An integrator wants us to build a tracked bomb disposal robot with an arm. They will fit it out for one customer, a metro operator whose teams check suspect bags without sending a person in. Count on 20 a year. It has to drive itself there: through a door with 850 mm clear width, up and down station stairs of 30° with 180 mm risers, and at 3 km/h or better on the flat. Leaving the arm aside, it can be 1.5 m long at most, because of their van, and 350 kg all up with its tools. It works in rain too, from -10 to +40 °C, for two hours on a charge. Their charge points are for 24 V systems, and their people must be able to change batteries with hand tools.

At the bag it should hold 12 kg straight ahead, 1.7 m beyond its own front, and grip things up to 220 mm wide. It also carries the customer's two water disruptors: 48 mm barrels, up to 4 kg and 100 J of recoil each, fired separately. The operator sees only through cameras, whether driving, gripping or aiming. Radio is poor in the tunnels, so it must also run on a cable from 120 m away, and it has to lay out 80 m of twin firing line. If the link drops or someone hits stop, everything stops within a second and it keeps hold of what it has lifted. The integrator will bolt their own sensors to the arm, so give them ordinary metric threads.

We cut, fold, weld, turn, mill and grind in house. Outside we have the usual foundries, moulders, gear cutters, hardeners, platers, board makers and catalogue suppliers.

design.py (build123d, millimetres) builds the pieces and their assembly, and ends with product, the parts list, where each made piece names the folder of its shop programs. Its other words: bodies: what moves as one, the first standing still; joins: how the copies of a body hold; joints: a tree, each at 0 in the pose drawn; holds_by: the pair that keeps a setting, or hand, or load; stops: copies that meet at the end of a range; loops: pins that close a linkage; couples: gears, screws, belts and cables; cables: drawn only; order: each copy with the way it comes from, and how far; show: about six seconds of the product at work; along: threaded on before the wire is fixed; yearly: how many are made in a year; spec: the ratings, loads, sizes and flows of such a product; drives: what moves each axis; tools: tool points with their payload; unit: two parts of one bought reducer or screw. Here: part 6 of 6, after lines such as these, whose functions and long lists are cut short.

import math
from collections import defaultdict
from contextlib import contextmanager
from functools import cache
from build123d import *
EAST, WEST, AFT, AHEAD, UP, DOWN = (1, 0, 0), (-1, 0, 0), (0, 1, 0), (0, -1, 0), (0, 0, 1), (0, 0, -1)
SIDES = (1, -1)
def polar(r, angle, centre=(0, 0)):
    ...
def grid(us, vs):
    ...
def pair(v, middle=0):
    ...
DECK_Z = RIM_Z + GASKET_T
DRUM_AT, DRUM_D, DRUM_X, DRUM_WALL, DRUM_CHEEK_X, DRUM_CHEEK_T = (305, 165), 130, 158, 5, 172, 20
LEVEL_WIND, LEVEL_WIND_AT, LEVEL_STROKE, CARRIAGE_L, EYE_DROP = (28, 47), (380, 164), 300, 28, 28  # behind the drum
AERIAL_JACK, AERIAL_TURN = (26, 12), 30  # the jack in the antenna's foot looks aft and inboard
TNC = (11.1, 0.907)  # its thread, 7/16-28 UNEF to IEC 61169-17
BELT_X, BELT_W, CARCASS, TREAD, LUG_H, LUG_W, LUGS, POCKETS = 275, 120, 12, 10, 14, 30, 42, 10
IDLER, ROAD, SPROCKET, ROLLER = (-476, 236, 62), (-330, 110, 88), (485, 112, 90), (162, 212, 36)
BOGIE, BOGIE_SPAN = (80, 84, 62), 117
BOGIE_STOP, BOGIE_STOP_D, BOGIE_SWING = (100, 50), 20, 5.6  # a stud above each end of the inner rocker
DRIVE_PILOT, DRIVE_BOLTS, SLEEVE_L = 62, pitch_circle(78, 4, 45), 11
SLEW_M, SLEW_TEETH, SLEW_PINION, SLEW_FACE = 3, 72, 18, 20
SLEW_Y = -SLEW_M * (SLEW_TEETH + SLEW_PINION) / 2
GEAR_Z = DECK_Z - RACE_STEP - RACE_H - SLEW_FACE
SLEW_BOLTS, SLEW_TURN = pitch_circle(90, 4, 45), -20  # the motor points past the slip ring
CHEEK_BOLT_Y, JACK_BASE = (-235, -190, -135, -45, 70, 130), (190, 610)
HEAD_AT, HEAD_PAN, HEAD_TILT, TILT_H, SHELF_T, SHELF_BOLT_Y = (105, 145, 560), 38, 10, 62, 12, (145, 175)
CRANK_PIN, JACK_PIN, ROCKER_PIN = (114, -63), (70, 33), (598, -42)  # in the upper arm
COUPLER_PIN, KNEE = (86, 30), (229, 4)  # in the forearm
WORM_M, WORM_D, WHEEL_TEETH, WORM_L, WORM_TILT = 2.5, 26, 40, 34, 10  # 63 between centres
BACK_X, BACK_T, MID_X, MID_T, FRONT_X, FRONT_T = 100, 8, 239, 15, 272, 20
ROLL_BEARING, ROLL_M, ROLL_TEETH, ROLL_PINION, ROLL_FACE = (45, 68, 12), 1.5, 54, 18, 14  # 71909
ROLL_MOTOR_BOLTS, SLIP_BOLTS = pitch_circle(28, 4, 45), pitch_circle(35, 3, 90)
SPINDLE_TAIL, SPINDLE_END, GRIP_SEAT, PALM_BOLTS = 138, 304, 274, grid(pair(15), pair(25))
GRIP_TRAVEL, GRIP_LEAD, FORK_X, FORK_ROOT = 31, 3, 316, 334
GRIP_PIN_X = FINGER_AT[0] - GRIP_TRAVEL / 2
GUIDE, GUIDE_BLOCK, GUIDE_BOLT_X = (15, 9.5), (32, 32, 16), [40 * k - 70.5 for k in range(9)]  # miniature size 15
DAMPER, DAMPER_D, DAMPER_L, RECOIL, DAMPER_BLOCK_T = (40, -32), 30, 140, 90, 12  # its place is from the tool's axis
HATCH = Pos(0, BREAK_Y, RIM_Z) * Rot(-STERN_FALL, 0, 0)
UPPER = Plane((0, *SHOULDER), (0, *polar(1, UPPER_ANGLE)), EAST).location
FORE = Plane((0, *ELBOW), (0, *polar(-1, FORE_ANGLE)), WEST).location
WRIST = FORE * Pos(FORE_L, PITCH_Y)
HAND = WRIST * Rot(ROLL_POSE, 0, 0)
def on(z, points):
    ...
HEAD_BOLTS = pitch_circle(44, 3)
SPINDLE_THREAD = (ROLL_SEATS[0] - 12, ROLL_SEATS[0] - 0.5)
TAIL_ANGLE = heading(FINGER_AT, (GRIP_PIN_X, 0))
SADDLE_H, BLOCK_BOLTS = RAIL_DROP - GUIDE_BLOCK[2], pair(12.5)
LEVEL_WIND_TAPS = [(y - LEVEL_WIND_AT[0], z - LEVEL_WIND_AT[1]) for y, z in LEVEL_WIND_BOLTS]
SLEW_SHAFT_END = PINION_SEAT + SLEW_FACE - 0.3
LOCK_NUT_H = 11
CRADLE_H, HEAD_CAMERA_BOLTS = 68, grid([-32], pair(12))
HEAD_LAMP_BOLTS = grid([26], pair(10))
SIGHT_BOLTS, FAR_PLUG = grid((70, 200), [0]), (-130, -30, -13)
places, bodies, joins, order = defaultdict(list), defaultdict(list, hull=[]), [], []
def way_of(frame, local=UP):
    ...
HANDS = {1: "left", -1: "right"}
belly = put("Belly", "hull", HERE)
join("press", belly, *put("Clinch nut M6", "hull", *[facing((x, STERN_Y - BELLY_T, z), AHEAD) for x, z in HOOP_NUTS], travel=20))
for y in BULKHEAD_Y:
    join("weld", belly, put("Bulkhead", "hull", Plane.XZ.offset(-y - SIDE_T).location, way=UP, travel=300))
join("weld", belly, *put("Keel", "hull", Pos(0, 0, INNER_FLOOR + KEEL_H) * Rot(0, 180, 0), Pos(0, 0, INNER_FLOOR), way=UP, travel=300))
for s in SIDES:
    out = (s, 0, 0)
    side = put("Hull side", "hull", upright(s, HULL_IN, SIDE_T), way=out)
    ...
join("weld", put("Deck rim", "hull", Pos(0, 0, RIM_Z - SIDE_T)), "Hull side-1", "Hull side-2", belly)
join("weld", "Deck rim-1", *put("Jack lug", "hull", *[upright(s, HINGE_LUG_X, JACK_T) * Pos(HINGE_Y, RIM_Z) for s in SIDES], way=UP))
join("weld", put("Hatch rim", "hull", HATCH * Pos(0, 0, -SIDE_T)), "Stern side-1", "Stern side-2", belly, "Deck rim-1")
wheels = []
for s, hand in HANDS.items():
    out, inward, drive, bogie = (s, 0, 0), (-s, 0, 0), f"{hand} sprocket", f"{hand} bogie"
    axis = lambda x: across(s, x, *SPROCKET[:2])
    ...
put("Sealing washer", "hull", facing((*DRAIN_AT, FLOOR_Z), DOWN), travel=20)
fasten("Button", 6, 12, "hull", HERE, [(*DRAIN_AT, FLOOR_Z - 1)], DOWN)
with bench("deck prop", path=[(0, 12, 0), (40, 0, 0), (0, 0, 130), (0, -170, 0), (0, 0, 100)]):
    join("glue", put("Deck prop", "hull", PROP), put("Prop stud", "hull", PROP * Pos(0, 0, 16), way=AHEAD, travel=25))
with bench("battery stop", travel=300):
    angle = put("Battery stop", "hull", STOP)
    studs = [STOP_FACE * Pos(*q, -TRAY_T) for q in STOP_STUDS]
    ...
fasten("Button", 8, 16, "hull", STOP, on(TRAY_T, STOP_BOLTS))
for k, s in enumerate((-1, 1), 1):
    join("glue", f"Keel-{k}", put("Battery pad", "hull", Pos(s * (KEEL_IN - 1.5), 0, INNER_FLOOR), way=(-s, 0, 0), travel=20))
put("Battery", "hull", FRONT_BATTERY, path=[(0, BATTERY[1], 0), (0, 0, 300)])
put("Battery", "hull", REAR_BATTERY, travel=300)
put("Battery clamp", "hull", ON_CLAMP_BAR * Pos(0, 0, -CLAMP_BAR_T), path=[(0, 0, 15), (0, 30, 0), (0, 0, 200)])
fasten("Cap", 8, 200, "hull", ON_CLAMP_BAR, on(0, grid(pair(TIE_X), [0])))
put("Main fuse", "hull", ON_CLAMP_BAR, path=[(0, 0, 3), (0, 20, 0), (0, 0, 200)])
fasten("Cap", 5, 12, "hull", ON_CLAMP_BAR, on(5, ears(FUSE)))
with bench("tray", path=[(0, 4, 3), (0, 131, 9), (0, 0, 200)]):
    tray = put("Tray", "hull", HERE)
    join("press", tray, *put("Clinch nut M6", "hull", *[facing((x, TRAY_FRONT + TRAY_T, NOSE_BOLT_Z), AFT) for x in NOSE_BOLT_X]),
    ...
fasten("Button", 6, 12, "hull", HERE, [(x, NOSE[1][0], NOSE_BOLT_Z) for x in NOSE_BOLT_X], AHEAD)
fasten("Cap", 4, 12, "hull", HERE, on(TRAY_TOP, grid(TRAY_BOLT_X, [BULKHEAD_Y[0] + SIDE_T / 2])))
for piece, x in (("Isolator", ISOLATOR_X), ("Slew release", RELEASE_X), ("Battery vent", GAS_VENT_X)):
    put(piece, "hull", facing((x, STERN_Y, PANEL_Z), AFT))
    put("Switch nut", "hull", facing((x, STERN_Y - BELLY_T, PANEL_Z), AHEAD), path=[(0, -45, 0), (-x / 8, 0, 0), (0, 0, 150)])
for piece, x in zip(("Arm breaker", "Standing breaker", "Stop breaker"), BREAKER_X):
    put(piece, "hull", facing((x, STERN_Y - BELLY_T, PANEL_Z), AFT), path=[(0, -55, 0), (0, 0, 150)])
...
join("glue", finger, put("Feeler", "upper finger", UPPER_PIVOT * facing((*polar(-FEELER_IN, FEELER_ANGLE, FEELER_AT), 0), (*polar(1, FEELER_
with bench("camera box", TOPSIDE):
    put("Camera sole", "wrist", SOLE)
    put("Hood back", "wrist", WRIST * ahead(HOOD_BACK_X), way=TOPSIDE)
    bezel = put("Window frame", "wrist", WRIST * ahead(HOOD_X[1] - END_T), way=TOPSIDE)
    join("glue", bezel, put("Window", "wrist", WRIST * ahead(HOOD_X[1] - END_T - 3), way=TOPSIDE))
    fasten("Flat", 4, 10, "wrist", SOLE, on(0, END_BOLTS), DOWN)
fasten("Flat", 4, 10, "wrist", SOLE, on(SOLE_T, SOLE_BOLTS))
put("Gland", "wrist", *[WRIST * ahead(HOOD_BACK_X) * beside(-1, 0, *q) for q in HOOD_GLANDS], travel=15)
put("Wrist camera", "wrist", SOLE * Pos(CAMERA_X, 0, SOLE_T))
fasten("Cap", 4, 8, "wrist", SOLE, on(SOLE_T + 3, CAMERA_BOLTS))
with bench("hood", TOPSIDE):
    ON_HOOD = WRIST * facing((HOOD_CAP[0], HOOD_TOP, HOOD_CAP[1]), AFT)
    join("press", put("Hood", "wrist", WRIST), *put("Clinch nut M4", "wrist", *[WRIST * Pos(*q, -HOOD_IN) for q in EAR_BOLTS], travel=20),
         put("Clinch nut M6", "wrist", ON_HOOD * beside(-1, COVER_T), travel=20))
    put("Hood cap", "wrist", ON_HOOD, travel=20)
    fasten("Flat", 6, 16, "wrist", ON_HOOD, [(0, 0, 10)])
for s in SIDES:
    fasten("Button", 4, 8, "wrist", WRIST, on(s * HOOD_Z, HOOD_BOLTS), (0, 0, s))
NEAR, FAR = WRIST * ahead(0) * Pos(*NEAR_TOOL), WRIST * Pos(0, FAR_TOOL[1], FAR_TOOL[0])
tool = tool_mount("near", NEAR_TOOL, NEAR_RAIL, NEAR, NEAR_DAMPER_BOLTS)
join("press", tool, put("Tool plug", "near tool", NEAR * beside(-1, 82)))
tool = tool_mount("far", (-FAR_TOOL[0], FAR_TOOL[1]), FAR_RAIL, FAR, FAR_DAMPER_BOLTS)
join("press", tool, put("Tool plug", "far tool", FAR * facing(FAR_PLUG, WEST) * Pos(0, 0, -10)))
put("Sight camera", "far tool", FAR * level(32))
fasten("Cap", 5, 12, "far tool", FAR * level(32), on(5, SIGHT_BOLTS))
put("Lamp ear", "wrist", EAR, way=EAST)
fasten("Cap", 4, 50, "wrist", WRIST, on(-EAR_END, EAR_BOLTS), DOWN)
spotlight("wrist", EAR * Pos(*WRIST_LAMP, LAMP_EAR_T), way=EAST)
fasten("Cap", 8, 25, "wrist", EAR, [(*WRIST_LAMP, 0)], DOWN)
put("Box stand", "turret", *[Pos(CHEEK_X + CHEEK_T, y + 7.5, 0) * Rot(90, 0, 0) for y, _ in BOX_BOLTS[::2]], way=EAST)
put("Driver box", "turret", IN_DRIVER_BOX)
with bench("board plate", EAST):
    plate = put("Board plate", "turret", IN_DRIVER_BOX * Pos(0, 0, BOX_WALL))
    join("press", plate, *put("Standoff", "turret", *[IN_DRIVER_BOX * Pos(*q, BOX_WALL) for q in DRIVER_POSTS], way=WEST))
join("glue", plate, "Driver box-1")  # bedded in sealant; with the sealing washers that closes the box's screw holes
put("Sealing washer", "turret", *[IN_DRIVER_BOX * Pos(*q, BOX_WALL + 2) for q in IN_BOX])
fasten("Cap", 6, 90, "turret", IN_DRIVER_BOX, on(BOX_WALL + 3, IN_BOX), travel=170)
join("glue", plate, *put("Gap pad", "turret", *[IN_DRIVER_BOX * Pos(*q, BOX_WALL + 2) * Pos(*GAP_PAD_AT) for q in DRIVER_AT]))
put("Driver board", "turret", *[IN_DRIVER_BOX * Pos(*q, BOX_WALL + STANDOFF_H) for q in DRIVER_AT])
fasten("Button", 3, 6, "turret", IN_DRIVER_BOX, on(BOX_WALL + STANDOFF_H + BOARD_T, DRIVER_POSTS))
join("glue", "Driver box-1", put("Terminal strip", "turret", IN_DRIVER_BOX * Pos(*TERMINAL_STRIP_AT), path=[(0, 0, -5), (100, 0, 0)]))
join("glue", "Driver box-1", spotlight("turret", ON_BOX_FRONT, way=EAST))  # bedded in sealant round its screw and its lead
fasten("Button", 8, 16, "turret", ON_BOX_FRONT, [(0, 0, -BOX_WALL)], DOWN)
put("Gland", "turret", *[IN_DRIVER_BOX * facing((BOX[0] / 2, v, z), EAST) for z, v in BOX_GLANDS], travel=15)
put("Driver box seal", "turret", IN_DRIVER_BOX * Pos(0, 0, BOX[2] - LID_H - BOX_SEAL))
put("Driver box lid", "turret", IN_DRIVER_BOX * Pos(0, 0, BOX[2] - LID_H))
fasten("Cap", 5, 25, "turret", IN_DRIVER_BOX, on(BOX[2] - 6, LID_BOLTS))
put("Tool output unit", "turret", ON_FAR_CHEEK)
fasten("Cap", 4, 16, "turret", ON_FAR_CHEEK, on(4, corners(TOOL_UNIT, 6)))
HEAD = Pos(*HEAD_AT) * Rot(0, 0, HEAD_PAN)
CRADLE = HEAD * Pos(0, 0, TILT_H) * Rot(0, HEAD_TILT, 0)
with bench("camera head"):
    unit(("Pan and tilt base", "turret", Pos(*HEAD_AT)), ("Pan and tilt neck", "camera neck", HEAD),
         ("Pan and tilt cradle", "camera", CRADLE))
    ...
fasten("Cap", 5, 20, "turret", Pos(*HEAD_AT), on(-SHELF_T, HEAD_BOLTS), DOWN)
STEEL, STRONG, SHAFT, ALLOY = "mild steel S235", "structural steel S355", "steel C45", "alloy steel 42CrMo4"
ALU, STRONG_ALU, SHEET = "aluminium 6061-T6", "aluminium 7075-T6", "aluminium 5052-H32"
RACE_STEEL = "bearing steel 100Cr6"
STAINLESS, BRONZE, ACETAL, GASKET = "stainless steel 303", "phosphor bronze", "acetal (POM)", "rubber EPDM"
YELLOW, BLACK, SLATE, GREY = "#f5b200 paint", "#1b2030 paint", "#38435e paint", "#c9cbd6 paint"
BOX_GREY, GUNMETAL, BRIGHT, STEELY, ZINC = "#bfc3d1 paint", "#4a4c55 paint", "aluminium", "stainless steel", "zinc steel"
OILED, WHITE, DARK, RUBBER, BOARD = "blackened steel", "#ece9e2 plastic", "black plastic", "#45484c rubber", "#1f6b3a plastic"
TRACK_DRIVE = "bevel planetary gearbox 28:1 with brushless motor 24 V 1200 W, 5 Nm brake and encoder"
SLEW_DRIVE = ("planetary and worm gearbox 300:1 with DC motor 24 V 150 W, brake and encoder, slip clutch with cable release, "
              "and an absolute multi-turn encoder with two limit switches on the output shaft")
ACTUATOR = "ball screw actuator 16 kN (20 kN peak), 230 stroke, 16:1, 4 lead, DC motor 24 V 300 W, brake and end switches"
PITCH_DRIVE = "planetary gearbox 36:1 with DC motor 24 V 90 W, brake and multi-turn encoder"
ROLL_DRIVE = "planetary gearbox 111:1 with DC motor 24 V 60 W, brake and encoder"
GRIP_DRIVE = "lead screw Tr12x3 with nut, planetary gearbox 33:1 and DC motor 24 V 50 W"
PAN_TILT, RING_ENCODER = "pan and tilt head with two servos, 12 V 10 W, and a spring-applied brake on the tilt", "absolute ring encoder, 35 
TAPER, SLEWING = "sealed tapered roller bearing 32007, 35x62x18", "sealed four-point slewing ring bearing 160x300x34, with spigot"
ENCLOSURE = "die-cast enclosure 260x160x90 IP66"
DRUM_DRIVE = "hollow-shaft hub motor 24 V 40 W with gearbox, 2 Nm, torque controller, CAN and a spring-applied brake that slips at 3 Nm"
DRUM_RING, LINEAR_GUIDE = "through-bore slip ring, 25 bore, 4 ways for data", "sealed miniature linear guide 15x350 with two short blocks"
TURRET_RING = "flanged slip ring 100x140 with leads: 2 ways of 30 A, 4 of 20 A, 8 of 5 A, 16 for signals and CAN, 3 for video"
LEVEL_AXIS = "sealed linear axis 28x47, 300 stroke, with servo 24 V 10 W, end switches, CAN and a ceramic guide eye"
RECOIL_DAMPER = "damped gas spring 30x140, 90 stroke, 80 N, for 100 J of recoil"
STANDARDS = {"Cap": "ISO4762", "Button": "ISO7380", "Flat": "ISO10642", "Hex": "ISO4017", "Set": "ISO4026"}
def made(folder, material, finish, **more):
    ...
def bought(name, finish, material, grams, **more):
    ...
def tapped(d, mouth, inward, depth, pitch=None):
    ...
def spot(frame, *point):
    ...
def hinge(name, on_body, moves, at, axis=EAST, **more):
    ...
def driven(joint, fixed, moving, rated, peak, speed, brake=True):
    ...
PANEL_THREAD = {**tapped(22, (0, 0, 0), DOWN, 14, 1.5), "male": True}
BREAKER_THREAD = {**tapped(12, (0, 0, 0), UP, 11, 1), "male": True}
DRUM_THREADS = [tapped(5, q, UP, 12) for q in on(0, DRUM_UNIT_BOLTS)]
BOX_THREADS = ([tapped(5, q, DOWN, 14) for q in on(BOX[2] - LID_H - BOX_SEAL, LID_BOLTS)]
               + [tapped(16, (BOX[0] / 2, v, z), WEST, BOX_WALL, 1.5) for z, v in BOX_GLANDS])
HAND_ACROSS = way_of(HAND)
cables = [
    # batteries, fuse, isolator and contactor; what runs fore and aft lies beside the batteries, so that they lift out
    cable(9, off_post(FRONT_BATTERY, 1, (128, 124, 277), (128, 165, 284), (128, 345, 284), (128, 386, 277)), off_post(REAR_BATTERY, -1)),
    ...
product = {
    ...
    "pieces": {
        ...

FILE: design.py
        "Driver board": made("driver_board", "FR4", BOARD),
        "Hoop": made("hoop", STRONG, BLACK),
        "Hoop foot": made("hoop_foot", STEEL, BLACK),
        "Drum cheek": made("drum_cheek", ALU, BLACK),
        "Drum tube": made("drum_tube", ALU, SLATE),
        "Drum end": made("drum_end", ALU, SLATE),
        "Drum stay": made("drum_stay", ALU, BRIGHT),
        "Drum axle": made("drum_axle", SHAFT, ZINC),
        "Drum spacer": made("drum_spacer", STAINLESS, STEELY),
        "Antenna post": made("antenna_post", ALU, BLACK),
        "Road wheel": made("road_wheel", "PA6", WHITE),
        "Bogie wheel": made("bogie_wheel", "PA6", WHITE),
        "Top roller": made("top_roller", "PA6", WHITE),
        "Stub axle": made("stub_axle", ALLOY, ZINC),
        "Idler axle": made("idler_axle", ALLOY, ZINC),
        "Axle cap": made("axle_cap", ALU, GUNMETAL),
        "Pin cap": made("pin_cap", ALU, GUNMETAL),
        "Wheel spacer": made("wheel_spacer", STAINLESS, STEELY),
        "Wheel tube": made("wheel_tube", STAINLESS, STEELY),
        "Drive sleeve": made("drive_sleeve", STAINLESS, STEELY),
        "Tension slide": made("tension_slide", STRONG, YELLOW),
        "Rocker": made("rocker", STEEL, YELLOW),
        "Bogie axle": made("bogie_axle", SHAFT, ZINC),
        "Drive housing": made("drive_housing", ALU, GUNMETAL),
        "Drive shaft": made("drive_shaft", ALLOY, ZINC),
        "Sprocket hub": made("sprocket_hub", STRONG_ALU, BRIGHT),
        "Sprocket": made("sprocket", ACETAL, DARK),
        "Sprocket cheek": made("sprocket_cheek", ACETAL, DARK),
        "Turret gear": made("turret_gear", SHAFT, OILED),
        "Turret pinion": made("turret_pinion", ALLOY, OILED),
        "Slew plate": made("slew_plate", ALU, BRIGHT),
        "Slew post": made("slew_post", ALU, BRIGHT),
        "Turret hub": made("turret_hub", ALU, "black anodised aluminium"),
        "Turret disc": made("turret_disc", ALU, BLACK),
        "Near cheek": made("near_cheek", ALU, BLACK),
        "Far cheek": made("far_cheek", ALU, BLACK),
        "Box stand": made("box_stand", ALU, BLACK),
        "Board plate": made("board_plate", SHEET, BRIGHT),
        "Camera shelf": made("camera_shelf", ALU, BLACK),
        "Pivot shaft": made("pivot_shaft", ALLOY, ZINC),
        "Pivot spacer": made("pivot_spacer", STAINLESS, STEELY),
        "Shoulder stay": made("shoulder_stay", ALU, BRIGHT),
        "Elbow stay": made("elbow_stay", ALU, BRIGHT),
        "Cross pin": made("cross_pin", ALLOY, ZINC),
        "Rocker pin": made("rocker_pin", ALLOY, ZINC),
        "Forearm pin": made("forearm_pin", ALLOY, ZINC),
        "Anchor bush": made("anchor_bush", ALLOY, BLACK),
        "Anchor cap": made("anchor_cap", STRONG_ALU, BLACK),
        "Turret pin": made("turret_pin", ALLOY, ZINC),
        "Knee pin": made("knee_pin", ALLOY, ZINC),
        "Tie bar": made("tie_bar", ALU, SLATE),
        "Long sleeve": made("long_sleeve", ACETAL, DARK),
        "Middle sleeve": made("middle_sleeve", ACETAL, DARK),
        "Short sleeve": made("short_sleeve", ACETAL, DARK),
        "Rocker link": made("rocker_link", STRONG, ZINC),
        "Coupler link": made("coupler_link", STRONG, ZINC),
        "Near upper plate": made("near_upper_plate", ALU, BLACK),
        "Far upper plate": made("far_upper_plate", ALU, BLACK),
        "Doubler": made("doubler", ALU, BLACK),
        "Foot boss": made("foot_boss", ALU, GUNMETAL),
        "Back web": made("back_web", ALU, BLACK),
        "Front rib": made("front_rib", ALU, SLATE),
        "Far forearm plate": made("far_forearm_plate", ALU, BLACK),
        "Near forearm plate": made("near_forearm_plate", ALU, BLACK),
        "Elbow housing": made("elbow_housing", ALU, BRIGHT),
        "Forearm web": made("forearm_web", ALU, BRIGHT),
        "Forearm cover": made("forearm_cover", SHEET, GREY),
        "Forearm pan": made("forearm_pan", SHEET, BLACK),
        "Line cleat": made("line_cleat", ALU, BRIGHT),
        "Reel arm": made("reel_arm", ALU, BRIGHT),
        "Reel axle": made("reel_axle", STAINLESS, STEELY),
        "Reel": made("reel", ACETAL, WHITE),
        "Worm case": made("worm_case", ALU, BLACK),
        "Case lid": made("case_lid", ALU, BRIGHT),
        "Worm cap": made("worm_cap", STRONG_ALU, BLACK),
        "Worm": made("worm", ALLOY, OILED),
        "Pitch shaft": made("pitch_shaft", ALLOY, ZINC),
        "Far wrist plate": made("far_wrist_plate", STRONG_ALU, BLACK),
        "Near wrist plate": made("near_wrist_plate", STRONG_ALU, BLACK),
        "Back wall": made("back_wall", ALU, BLACK),
        "Motor wall": made("motor_wall", ALU, BLACK),
        "Roll post": made("roll_post", STAINLESS, STEELY),
        "Front wall": made("front_wall", ALU, BLACK),
        "Wrist pan": made("wrist_pan", SHEET, BLACK),
        "Spindle": made("spindle", STRONG_ALU, "black anodised aluminium", threads=[{**tapped(45, (0, 0, SPINDLE_THREAD[0]), UP, 11.5, 1.5), "male": True}]),
        "Spindle plug": made("spindle_plug", ALU, BRIGHT),
        "Roll gear": made("roll_gear", SHAFT, OILED),
        "Roll pinion": made("roll_pinion", ALLOY, OILED),
        "Palm": made("palm", STRONG_ALU, BRIGHT),
        "Palm plate": made("palm_plate", STRONG_ALU, BRIGHT),
        "Fork": made("fork", ALLOY, OILED, threads=[tapped(18, (FORK_X, 0, 0), EAST, FORK_ROOT - FORK_X, 1.5)]),
        "Fork pin": made("fork_pin", RACE_STEEL, STEELY),
        "Fork roller": made("fork_roller", RACE_STEEL, STEELY),
        "Finger": made("finger", "wear steel 450 HB", GUNMETAL),
        "Finger pin": made("finger_pin", ALLOY, ZINC),
        "Finger hub": made("finger_hub", BRONZE, "bronze"),
        "Camera sole": made("camera_sole", ALU, GREY),
        "Window frame": made("window_frame", ALU, GUNMETAL),
        "Hood back": made("hood_back", ALU, GREY),
        "Hood": made("hood", SHEET, GREY),
        "Hood cap": made("hood_cap", ALU, BLACK),
        "Lamp ear": made("lamp_ear", ALU, BLACK),
        "Clamp cap": made("clamp_cap", ALU, BLACK),
        "Tool saddle": made("tool_saddle", ALU, BLACK),
        "Recoil strut": made("recoil_strut", STRONG_ALU, BRIGHT),
        "Tool rail": made("tool_rail", ALU, BRIGHT),
        "Far tool rail": made("far_tool_rail", ALU, BRIGHT),
        "Damper block": made("damper_block", ALU, BRIGHT),
        "Track belt": bought("corded rubber track belt 120 wide, 42 drive lugs", RUBBER, "rubber", 6500),
        "Worm wheel": bought("throated worm wheel, CuSn12Ni, module 2.5, 40 teeth, for 63 centres", "bronze", "bronze", 1150),
        "Wheel bearing inner": {"bought": "BEARING 6004"},
        "Wheel bearing outer": {"bought": "BEARING 6004"},
        "Drive bearing inner": {"bought": "BEARING 6205"},
        "Drive bearing outer": {"bought": "BEARING 6205"},
        "Pitch bearing inner": {"bought": "BEARING 6005"},
        "Pitch bearing outer": {"bought": "BEARING 6005"},
        "Pivot bearing inner": bought(TAPER, STEELY, "steel", 80),
        "Pivot bearing outer": bought(TAPER, STEELY, "steel", 145),
        "Worm bearing inner": bought("angular contact ball bearing 7003, 17x35x10", STEELY, "steel", 13),
        "Worm bearing outer": bought("angular contact ball bearing 7003, 17x35x10", STEELY, "steel", 26),
        "Worm shim": bought("shim ring DIN 988 25x35, 0.2 to 0.8 thick to suit", STEELY, "steel", 1.8),
        "Roll bearing inner": bought("angular contact ball bearing 71909, 45x68x12", STEELY, "steel", 50),
        "Roll bearing outer": bought("angular contact ball bearing 71909, 45x68x12", STEELY, "steel", 80),
        "Slewing ring outer": bought(SLEWING, STEELY, "steel", 6100),
        "Slewing ring inner": bought(SLEWING, STEELY, "steel", 4700),
        "Drive seal": bought("rotary shaft lip seal 32x52x7 NBR", RUBBER, "rubber NBR", 14),
        "Turret seal": bought("rotary shaft lip seal 215x240x12 NBR", RUBBER, "rubber NBR", 130),
        "Roll seal": bought("rotary shaft lip seal 52x68x6 NBR", RUBBER, "rubber NBR", 15),
        "Bogie bush": bought("wrapped plain bush 20x23x10, PTFE lined", "bronze", "bronze", 8),
        "Tube plug": bought("ribbed insert for rectangular tube 80x40x4", DARK, "PE", 17),
        "Link bush": bought("wrapped plain bush 25x28x6, PTFE lined", "bronze", "bronze", 6),
        "Pinion bush": bought("wrapped plain bush 16x18x10, PTFE lined", "bronze", "bronze", 4),
        "Key 8x7x36": bought("parallel key DIN 6885 A 8x7x36", STEELY, "steel", 15),
        "Key 6x6x40": bought("parallel key DIN 6885 A 6x6x40", STEELY, "steel", 11),
        "Key 6x6x16": bought("parallel key DIN 6885 A 6x6x16", STEELY, "steel", 4),
        "Key 5x5x16": bought("parallel key DIN 6885 A 5x5x16", STEELY, "steel", 3),
        "Eye bolt": bought("eye bolt DIN 444 B M10x40, class 8.8, zinc-plated", ZINC, "steel", 38,
                           threads=[{**tapped(10, (0, 0, -14), DOWN, 26), "male": True}]),
        "Finger tie": bought("spring pin ISO 8752 8x26", OILED, "spring steel", 6),
        "Torque pin": {"bought": "ISO2338 8x50"},
        "Jack nut": {"bought": "ISO4035 M10"},
        "Switch nut": bought("panel nut M22x1.5", DARK, "PA6", 3, threads=[tapped(22, (0, 0, 0), UP, 5, 1.5)]),
        "Lock nut": bought("shaft lock nut KMK 9 M45x1.5 with locking insert and grub screw", STEELY, "steel", 120,
                           threads=[tapped(45, (0, 0, 0), UP, LOCK_NUT_H, 1.5)]),
        "Mast stud": {"bought": "ROD M10x30"},
        "Prop stud": {"bought": "ROD M8x25"},
        "Clinch nut M4": {"bought": "CLINCH M4"},
        "Clinch nut M6": {"bought": "CLINCH M6"},
        "Clinch stud": {"bought": "STUD M5x16"},
        "Nut M5": {"bought": "ISO4032 M5"},
        "Standoff": {"bought": "STANDOFF M3x12"},
        "Gland": {"bought": "GLAND M16", "finish": "nickel"},
        "Reel drag washer": bought("light wave washer 17x30x0.3, three waves, 2.5 high when free", STEELY, "spring steel", 1.2, flexible=True),
        "Reel line": bought("twin firing line, 100 m", "#a9bce6 plastic", "cord", 700),
        "Tether": bought("aramid-reinforced data cable 2.5 mm, 150 m, for 200 N of pull", "#38435e rubber", "cord", 1000),
        "Drum motor stator": bought(DRUM_DRIVE, STEELY, "steel", 800),
        "Drum motor rotor": bought(DRUM_DRIVE, BLACK, "steel", 650, threads=DRUM_THREADS),
        "Drum slip ring inner": bought(DRUM_RING, BRIGHT, "aluminium", 70),
        "Drum slip ring outer": bought(DRUM_RING, BRIGHT, "aluminium", 200, threads=DRUM_THREADS),

        "Level wind": bought(LEVEL_AXIS, BLACK, "aluminium", 750,
                             threads=[tapped(5, (s * DRUM_CHEEK_X, *q), (-s, 0, 0), 12) for s in SIDES for q in LEVEL_WIND_TAPS]),
        "Level wind carriage": bought(LEVEL_AXIS, BLACK, "aluminium", 50),
        "Battery": bought("AGM lead battery 12 V 80 Ah, size L4, with folding handles and central degassing", "#3a3d42 plastic", "lead", 23300),
        "Battery pad": bought("self-adhesive EPDM foam strip 18x3", RUBBER, "foam", 3),
        "Contactor": bought("main contactor 24 V coil, 200 A, with auxiliary contact", DARK, "PA6", 450),
        "Main fuse": bought("fuse holder with 200 A strip fuse", DARK, "PA6", 110),
        "Return bar": bought("insulated bus bar 250 A with two M8 studs", DARK, "PA6", 120),
        "Isolator": bought("battery isolator key switch 24 V 200 A, M22", DARK, "PA6", 140, threads=[PANEL_THREAD]),
        "Stop button": bought("emergency stop mushroom switch, 2 NC, M22", "#c0281e plastic", "PA6", 70, threads=[PANEL_THREAD]),
        "Slew release": bought("latching turn handle with Bowden cable, M22", DARK, "PA6", 220, threads=[PANEL_THREAD]),
        "Battery vent": bought("membrane vent M22 with hose barb, and 4x1 hose for the batteries' gas", DARK, "PA6", 30, threads=[PANEL_THREAD]),
        "Arm breaker": bought("push-to-reset circuit breaker 32 V 25 A, M12", DARK, "PA6", 25, threads=[BREAKER_THREAD]),
        "Standing breaker": bought("push-to-reset circuit breaker 32 V 15 A, M12", DARK, "PA6", 25, threads=[BREAKER_THREAD]),
        "Stop breaker": bought("push-to-reset circuit breaker 32 V 8 A, M12", DARK, "PA6", 25, threads=[BREAKER_THREAD]),
        "Breaker boot": bought("sealing boot with nut M12x1", RUBBER, "rubber EPDM", 4, threads=[tapped(12, (0, 0, 0), UP, 8, 1)]),
        "Track controller": bought("four-quadrant brushless motor controller 24 V 100 A with brake output, stop input and CAN", GUNMETAL, "aluminium", 550),
        "Computer and radio": bought("rugged computer with radio, video switch, inclinometer and CAN, 24 V 30 W", GUNMETAL, "aluminium", 1100),
        "Converter": bought("DC converter 24 V to 12 V 150 W", BRIGHT, "aluminium", 450),
        "Tool output unit": bought("certified two-channel tool output unit with key switch, 24 V", "#2c3326 paint", "aluminium", 1900),
        "Antenna": bought("radio antenna 2.4 GHz, M10 stud, TNC jack in its side", WHITE, "ASA", 150,
                          threads=[{**tapped(10, (0, 0, 0), DOWN, 14), "male": True}, {**tapped(TNC[0], (0, *AERIAL_JACK), AHEAD, 7, TNC[1]), "male": True}]),
        "Antenna plug": bought("right-angle TNC plug, 50 ohm, sealed", "nickel", "brass", 25, threads=[tapped(TNC[0], (0, -7, 0), AFT, 7, TNC[1])]),
        "Track gearbox": bought(TRACK_DRIVE, GUNMETAL, "steel", 4200, threads=[tapped(6, q, DOWN, 14) for q in on(0, DRIVE_BOLTS)]),
        "Track gearbox output": bought(TRACK_DRIVE, STEELY, "steel", 200),
        "Track motor": bought(TRACK_DRIVE, BLACK, "steel", 3900),
        "Track brake and encoder": bought(TRACK_DRIVE, BRIGHT, "steel", 700),
        "Slew gearbox": bought(SLEW_DRIVE, BRIGHT, "aluminium", 2700, threads=[tapped(6, q, DOWN, 14) for q in on(0, SLEW_BOLTS)]),
        "Slew output": bought(SLEW_DRIVE, STEELY, "steel", 200, threads=[tapped(6, (0, 0, SLEW_SHAFT_END), DOWN, 16)]),
        "Slew motor": bought(SLEW_DRIVE, BLACK, "steel", 1500),
        "Slew brake and encoder": bought(SLEW_DRIVE, BRIGHT, "steel", 400),
        "Slew output encoder": bought(SLEW_DRIVE, BRIGHT, "aluminium", 250),
        "Turret slip ring housing": bought(TURRET_RING, BRIGHT, "aluminium", 1000),
        "Turret slip ring core": bought(TURRET_RING, STEELY, "aluminium", 600),
        "Shoulder actuator case": bought(ACTUATOR, BLACK, "aluminium", 2700),
        "Elbow actuator case": bought(ACTUATOR, "#cfc8bd paint", "aluminium", 2700),
        "Actuator rod": bought(ACTUATOR, "chrome", "steel", 1100),
        "Actuator motor": bought(ACTUATOR, BLACK, "steel", 1600),
        "Actuator brake and encoder": bought(ACTUATOR, BRIGHT, "steel", 350),
        "Ring encoder stator": bought(RING_ENCODER, DARK, "aluminium", 30),
        "Ring encoder rotor": bought(RING_ENCODER, STEELY, "steel", 30),
        "Pitch gearbox": bought(PITCH_DRIVE, STEELY, "steel", 520),
        "Pitch output": bought(PITCH_DRIVE, STEELY, "steel", 25),
        "Pitch motor": bought(PITCH_DRIVE, BLACK, "steel", 450),
        "Pitch brake and encoder": bought(PITCH_DRIVE, BRIGHT, "steel", 180),
        "Roll gearbox": bought(ROLL_DRIVE, STEELY, "steel", 260, threads=[tapped(3, q, DOWN, 8) for q in on(0, ROLL_MOTOR_BOLTS)]),
        "Roll output": bought(ROLL_DRIVE, STEELY, "steel", 28),
        "Roll motor": bought(ROLL_DRIVE, BLACK, "steel", 280),
        "Roll brake and encoder": bought(ROLL_DRIVE, BRIGHT, "steel", 70),
        "Grip motor": bought(GRIP_DRIVE, STEELY, "steel", 440),
        "Grip screw": bought(GRIP_DRIVE, STEELY, "steel", 55),
        "Grip nut": bought(GRIP_DRIVE, "bronze", "bronze", 105, threads=[{**tapped(18, (0, 0, 0), UP, 14, 1.5), "male": True}]),
        "Slip ring stator": bought("capsule slip ring, 6 ways of 5 A", DARK, "PA6", 30),
        "Slip ring rotor": bought("capsule slip ring, 6 ways of 5 A", DARK, "PA6", 5),
        "Slip ring coupling": bought("silicone hose 7.6x12.3, 15 long", "#d9d5cc rubber", "silicone", 1.3),
        "Driver box": bought(ENCLOSURE, BOX_GREY, "aluminium", 1150, threads=BOX_THREADS),
        "Driver box seal": bought(ENCLOSURE + ", gasket", RUBBER, "rubber EPDM", 4),
        "Driver box lid": bought(ENCLOSURE + ", lid", BOX_GREY, "aluminium", 620),
        "Sealing washer": bought("bonded sealing washer M6, steel with an NBR lip", STEELY, "steel", 0.6),
        "Gap pad": bought("self-adhesive thermal gap pad 22x34x12, 5 W/mK", "#8fa6b8 rubber", "silicone", 24),
        "Terminal strip": bought("self-adhesive spring terminal strip, 14 ways, with a 24 V relay", "#9a9da3 plastic", "PA6", 40),
        "Harness clip": bought("bonded stand-off cable clamp, cushioned, for 10 to 13 mm, 17 high", DARK, "PA6", 2),
        "Low harness clip": bought("bonded stand-off cable clamp, cushioned, for 10 to 13 mm, 13 high", DARK, "PA6", 2),
        "Spotlight": bought("sealed LED spotlight 12 V 20 W", BLACK, "aluminium", 260, threads=[tapped(8, (0, 0, 0), UP, 16)]),
        "Spotlight lens": bought("sealed LED spotlight 12 V 20 W", "#f2f6e8 plastic", "PC", 5),
        "Panel socket": bought("sealed panel socket M16x1.5, 24 V 15 A, with cap", "nickel", "brass", 45, threads=[{**tapped(16, (0, 0, 0), DOWN, 12, 1.5), "male": True}]),
        "Breather": bought("membrane pressure vent M16x1.5, IP67", DARK, "PA6", 5, threads=[{**tapped(16, (0, 0, 0), DOWN, 10, 1.5), "male": True}]),
        "Junction box": bought("passive cable distributor, six plugs, 24 V 10 A", DARK, "PA6", 150),
        "Feeler": bought("nylon rod 4x100", DARK, "PA6", 1.4),
        "Tool plug": bought("two-pole plug, accessory", "#d81e3c plastic", "PA6", 8),
        "Pan and tilt base": bought(PAN_TILT, BRIGHT, "aluminium", 250, threads=[tapped(5, q, UP, 12) for q in on(0, HEAD_BOLTS)]),
        "Pan and tilt neck": bought(PAN_TILT, BRIGHT, "aluminium", 350),
        "Pan and tilt cradle": bought(PAN_TILT, BRIGHT, "aluminium", 170),
        "Turret camera": bought("zoom camera in weather hood, 12 V 6 W", "#8f9bb3 paint", "aluminium", 900, threads=[tapped(5, q, UP, 12) for q in on(0, HEAD_CAMERA_BOLTS + HEAD_LAMP_BOLTS)]),
        "Camera lamp": bought("sealed LED spotlight 12 V 10 W with foot", BLACK, "aluminium", 150),
        "Wrist camera": bought("block zoom camera 12 V 4 W", DARK, "aluminium", 400),
        "Sight camera": bought("sighting camera 12 V 2 W", GREY, "aluminium", 350),
        "Window": bought("toughened glass pane 106x80x3", "clear", "glass", 62),
        "Near tool": bought("water disruptor, accessory (outline only)", SLATE, "steel", 3600),
        "Far tool": bought("long-barrel disruptor, accessory (outline only)", SLATE, "steel", 3300, threads=[tapped(5, (x, 32, 0), AHEAD, 12) for x, _ in SIGHT_BOLTS]),
        "Recoil damper": bought(RECOIL_DAMPER, BLACK, "steel", 480, threads=[tapped(8, (0, 0, 0), UP, 16)]),
        "Recoil damper rod": bought(RECOIL_DAMPER, "chrome", "steel", 97, threads=[tapped(6, (0, 0, DAMPER_L + RECOIL), DOWN, 14)]),
        "Guide rail": bought(LINEAR_GUIDE, STEELY, "stainless steel 304", 340),
        "Guide block": bought(LINEAR_GUIDE, STEELY, "stainless steel 304", 35, threads=[tapped(3, q, DOWN, 4) for q in on(GUIDE_BLOCK[2], grid([0], BLOCK_BOLTS))]),
        **{name: {"bought": f"{STANDARDS[name.split()[0]]} {name.split()[-1]}", "finish": STEELY}
           for name in places if " screw M" in name},
    },
    "bodies": bodies,
    "joins": joins,
    # Each range is the joint's own; the controller also keeps arm, camera head, hull and floor apart.
    "joints": [
        *[hinge(f"{hand} track", "hull", f"{hand} sprocket", (s * BELT_X, *SPROCKET[:2])) for s, hand in HANDS.items()],
        *[hinge(f"{hand} bogie", "hull", f"{hand} bogie", (s * BELT_X, *BOGIE[:2]), range=pair(BOGIE_SWING))
          for s, hand in HANDS.items()],
        *[hinge(body, carrier, body, at) for body, carrier, _, at in wheels],
        hinge("turret", "hull", "turret", (0, 0, DECK_Z), UP, range=[-180, 180]),
        hinge("slew pinion", "hull", "slew pinion", (0, SLEW_Y, GEAR_Z), UP),
        hinge("shoulder", "turret", "upper arm", spot(UPPER, 0, 0), range=[0, 120]),
        hinge("shoulder actuator", "turret", "shoulder case", (0, *JACK_BASE), range=[-20, 20]),
        {"name": "shoulder stroke", "type": "slide", "on": "shoulder case", "moves": "shoulder rod", "at": tuple(CRANK),
         "axis": tuple(SHOULDER_WAY), "range": [0, 230]},
        hinge("elbow", "upper arm", "forearm", spot(FORE, 0, 0), WEST, range=[0, 150]),
        hinge("rocker", "upper arm", "rocker", spot(UPPER, *ROCKER_PIN), WEST, range=[0, 90]),
        hinge("coupler", "forearm", "coupler", spot(FORE, *COUPLER_PIN), WEST, range=[-140, 20]),
        hinge("elbow actuator", "upper arm", "elbow case", spot(UPPER, *JACK_PIN), range=[-20, 20]),
        {"name": "elbow stroke", "type": "slide", "on": "elbow case", "moves": "elbow rod", "at": spot(AT_KNEE, 0, 0),
         "axis": way_of(ELBOW_JACK, EAST), "range": [0, 230]},
        hinge("wrist pitch", "forearm", "wrist", spot(WRIST, 0, 0), WEST, range=[-100, 100]),
        hinge("worm", "forearm", "worm", spot(WORM[1], 0, 0), way_of(WORM[1])),
        hinge("wrist roll", "wrist", "hand", spot(HAND, FRONT_X, 0), FORWARD),
        hinge("roll pinion", "wrist", "roll pinion", spot(ROLL_SEAT, 0, 0), FORWARD),
        {"name": "grip", "type": "slide", "on": "hand", "moves": "fork", "at": spot(HAND, GRIP_PIN_X, 0), "axis": FORWARD,
         "range": [0, GRIP_TRAVEL]},
        hinge("grip screw", "hand", "grip screw", spot(HAND, GRIP_SEAT, 0), FORWARD),
        hinge("upper finger", "hand", "upper finger", spot(UPPER_PIVOT, 0, 0), way_of(UPPER_PIVOT), range=[0, 47]),
        hinge("lower finger", "hand", "lower finger", spot(LOWER_PIVOT, 0, 0), way_of(LOWER_PIVOT), range=[0, 47]),
        hinge("camera pan", "turret", "camera neck", HEAD_AT, UP, range=[-170, 170]),
        hinge("camera tilt", "camera neck", "camera", spot(CRADLE, 0, 0), way_of(HEAD, AFT), range=[-30 - HEAD_TILT, 30 - HEAD_TILT]),
        hinge("drum", "hull", "drum", spot(HATCH, 0, *DRUM_AT)),
        {"name": "level wind", "type": "slide", "on": "hull", "moves": "level wind", "at": spot(ON_LEVEL_WIND, 0, LEVEL_WIND[0] / 2, 0),
         "axis": EAST, "range": pair(LEVEL_STROKE / 2)},
        # A shot drives a tool back; the damper's gas returns it, and keeps it forward with 80 N against its weight of 45 N
        *[{"name": f"{side} recoil", "type": "slide", "on": "wrist", "moves": f"{side} tool", "at": spot(at, 0, 0), "axis": BACKWARD,
           "range": [0, RECOIL], "holds_by": "load"} for side, at in (("near", NEAR), ("far", FAR))],
        hinge("reel", "forearm", "reel", spot(REEL, 0, 0), holds_by=["Reel drag washer-1", "Reel-1"]),
    ],
    "stops": [{"joint": f"{hand} bogie", "at": at, "between": [f"Rocker-{2 * k + 1}", f"Bogie stop-{2 * k + end}"]}
              for k, hand in enumerate(HANDS.values()) for end, at in enumerate(pair(BOGIE_SWING), 1)]
             + [{"joint": f"{side} recoil", "at": at, "between": [f"Recoil damper rod-{k}", f"Recoil damper-{k}"]}
                for k, side in enumerate(("near", "far"), 1) for at in (0, RECOIL)]
             + [{"joint": "grip", "at": at, "between": ["Fork roller-1", "Finger-1"]} for at in (0, GRIP_TRAVEL)],
    "loops": [
        {"between": ["shoulder rod", "upper arm"], "at": tuple(CRANK), "axis": EAST},
        {"between": ["rocker", "coupler"], "at": spot(AT_KNEE, 0, 0), "axis": EAST},
        {"between": ["elbow rod", "coupler"], "at": spot(AT_KNEE, 0, 0), "axis": EAST},
        *[{"between": [body, "fork"], "type": "slot", "at": spot(HAND, GRIP_PIN_X, 0), "axis": HAND_ACROSS,
           "along": way_of(at, (*polar(1, TAIL_ANGLE), 0))} for body, at in (("upper finger", UPPER_PIVOT), ("lower finger", LOWER_PIVOT))],
    ],
    "couples": [
        {"follows": "slew pinion", "drive": "turret", "ratio": -SLEW_TEETH / SLEW_PINION, "between": ["Turret pinion-1", "Turret gear-1"]},
        {"follows": "worm", "drive": "wrist pitch", "ratio": -WHEEL_TEETH, "between": ["Worm-1", "Worm wheel-1"]},
        {"follows": "roll pinion", "drive": "wrist roll", "ratio": -ROLL_TEETH / ROLL_PINION, "between": ["Roll pinion-1", "Roll gear-1"]},
        {"follows": "grip screw", "drive": "grip", "ratio": -360 / GRIP_LEAD, "between": ["Grip screw-1", "Grip nut-1"], "unit": True},
        *[{"follows": body, "drive": f"{hand} track", "between": [name, f"Sprocket-{k}"], "belt": f"Track belt-{k}"}
          for k, hand in enumerate(HANDS.values(), 1) for body, _, name, _ in wheels if body.startswith(hand)],
    ],
    "drives": [
        *[driven(f"{hand} track", f"Track gearbox-{k}", f"Track gearbox output-{k}", 95, 150, 640) for k, hand in enumerate(HANDS.values(), 1)],
        driven("turret", "Slew gearbox-1", "Slew output-1", 330, 400, 15),
        driven("shoulder", "Shoulder actuator case-1", "Actuator rod-1", 1040, 1200, 8),
        driven("elbow", "Elbow actuator case-1", "Actuator rod-2", 740, 900, 10),
        driven("wrist pitch", "Pitch gearbox-1", "Pitch output-1", 120, 170, 15),
        driven("wrist roll", "Roll gearbox-1", "Roll output-1", 30, 40, 60),
        driven("grip", "Grip motor-1", "Grip screw-1", 2600, 4200, 5, False),
        driven("camera pan", "Pan and tilt base-1", "Pan and tilt neck-1", 3, 5, 40, False),
        driven("camera tilt", "Pan and tilt neck-1", "Pan and tilt cradle-1", 3, 5, 40),
        driven("drum", "Drum motor stator-1", "Drum motor rotor-1", 2, 4, 1100),  # it keeps about 15 N in the tether
        driven("level wind", "Level wind-1", "Level wind carriage-1", 60, 100, 50, False),  # one tether's width to each turn of the drum
    ],
    # From the joint angles, the shoulder's current and the inclinometer, the controller keeps the centre of mass within
    # 260 mm of the middle line; the wheels reach out to 325. That allows 12 kg at full reach ahead. Abeam it allows
    # 12 kg to 2.0 m or 3 kg at full reach, and down a 10 degree side slope 12 kg to 1.6 m.
    "tools": [{"on": "Palm-1", "at": spot(HAND, 520, 0), "payload_kg": 12}],
    "cables": cables,
    "order": order,
    "show": [
        {"move": {"left track": 180, "right track": 180, "drum": 260, "level wind": 2, "elbow": 60, "shoulder": 25, "camera pan": -120}, "seconds": 1.5},
        {"move": {"turret": 35, "grip": GRIP_TRAVEL, "wrist roll": -25, "camera tilt": 10}, "seconds": 1},
        {"move": {"shoulder": 85, "elbow": 105, "wrist pitch": -35}, "seconds": 1.5},
        # This shows the damper's stroke alone: in this pose the computer would block a shot
        {"move": {"near recoil": RECOIL}, "seconds": 0.15},
        {"move": {"near recoil": 0}, "seconds": 0.35},
        {"move": {"grip": 8}, "seconds": 0.6},
        {"move": {"shoulder": 30, "elbow": 70, "wrist pitch": 25, "turret": -30, "left track": 0, "right track": 0, "drum": 0,
                  "level wind": 0}, "seconds": 1.6},
    ],
    "spec": {"grams": 277000, "volts": 24},
}
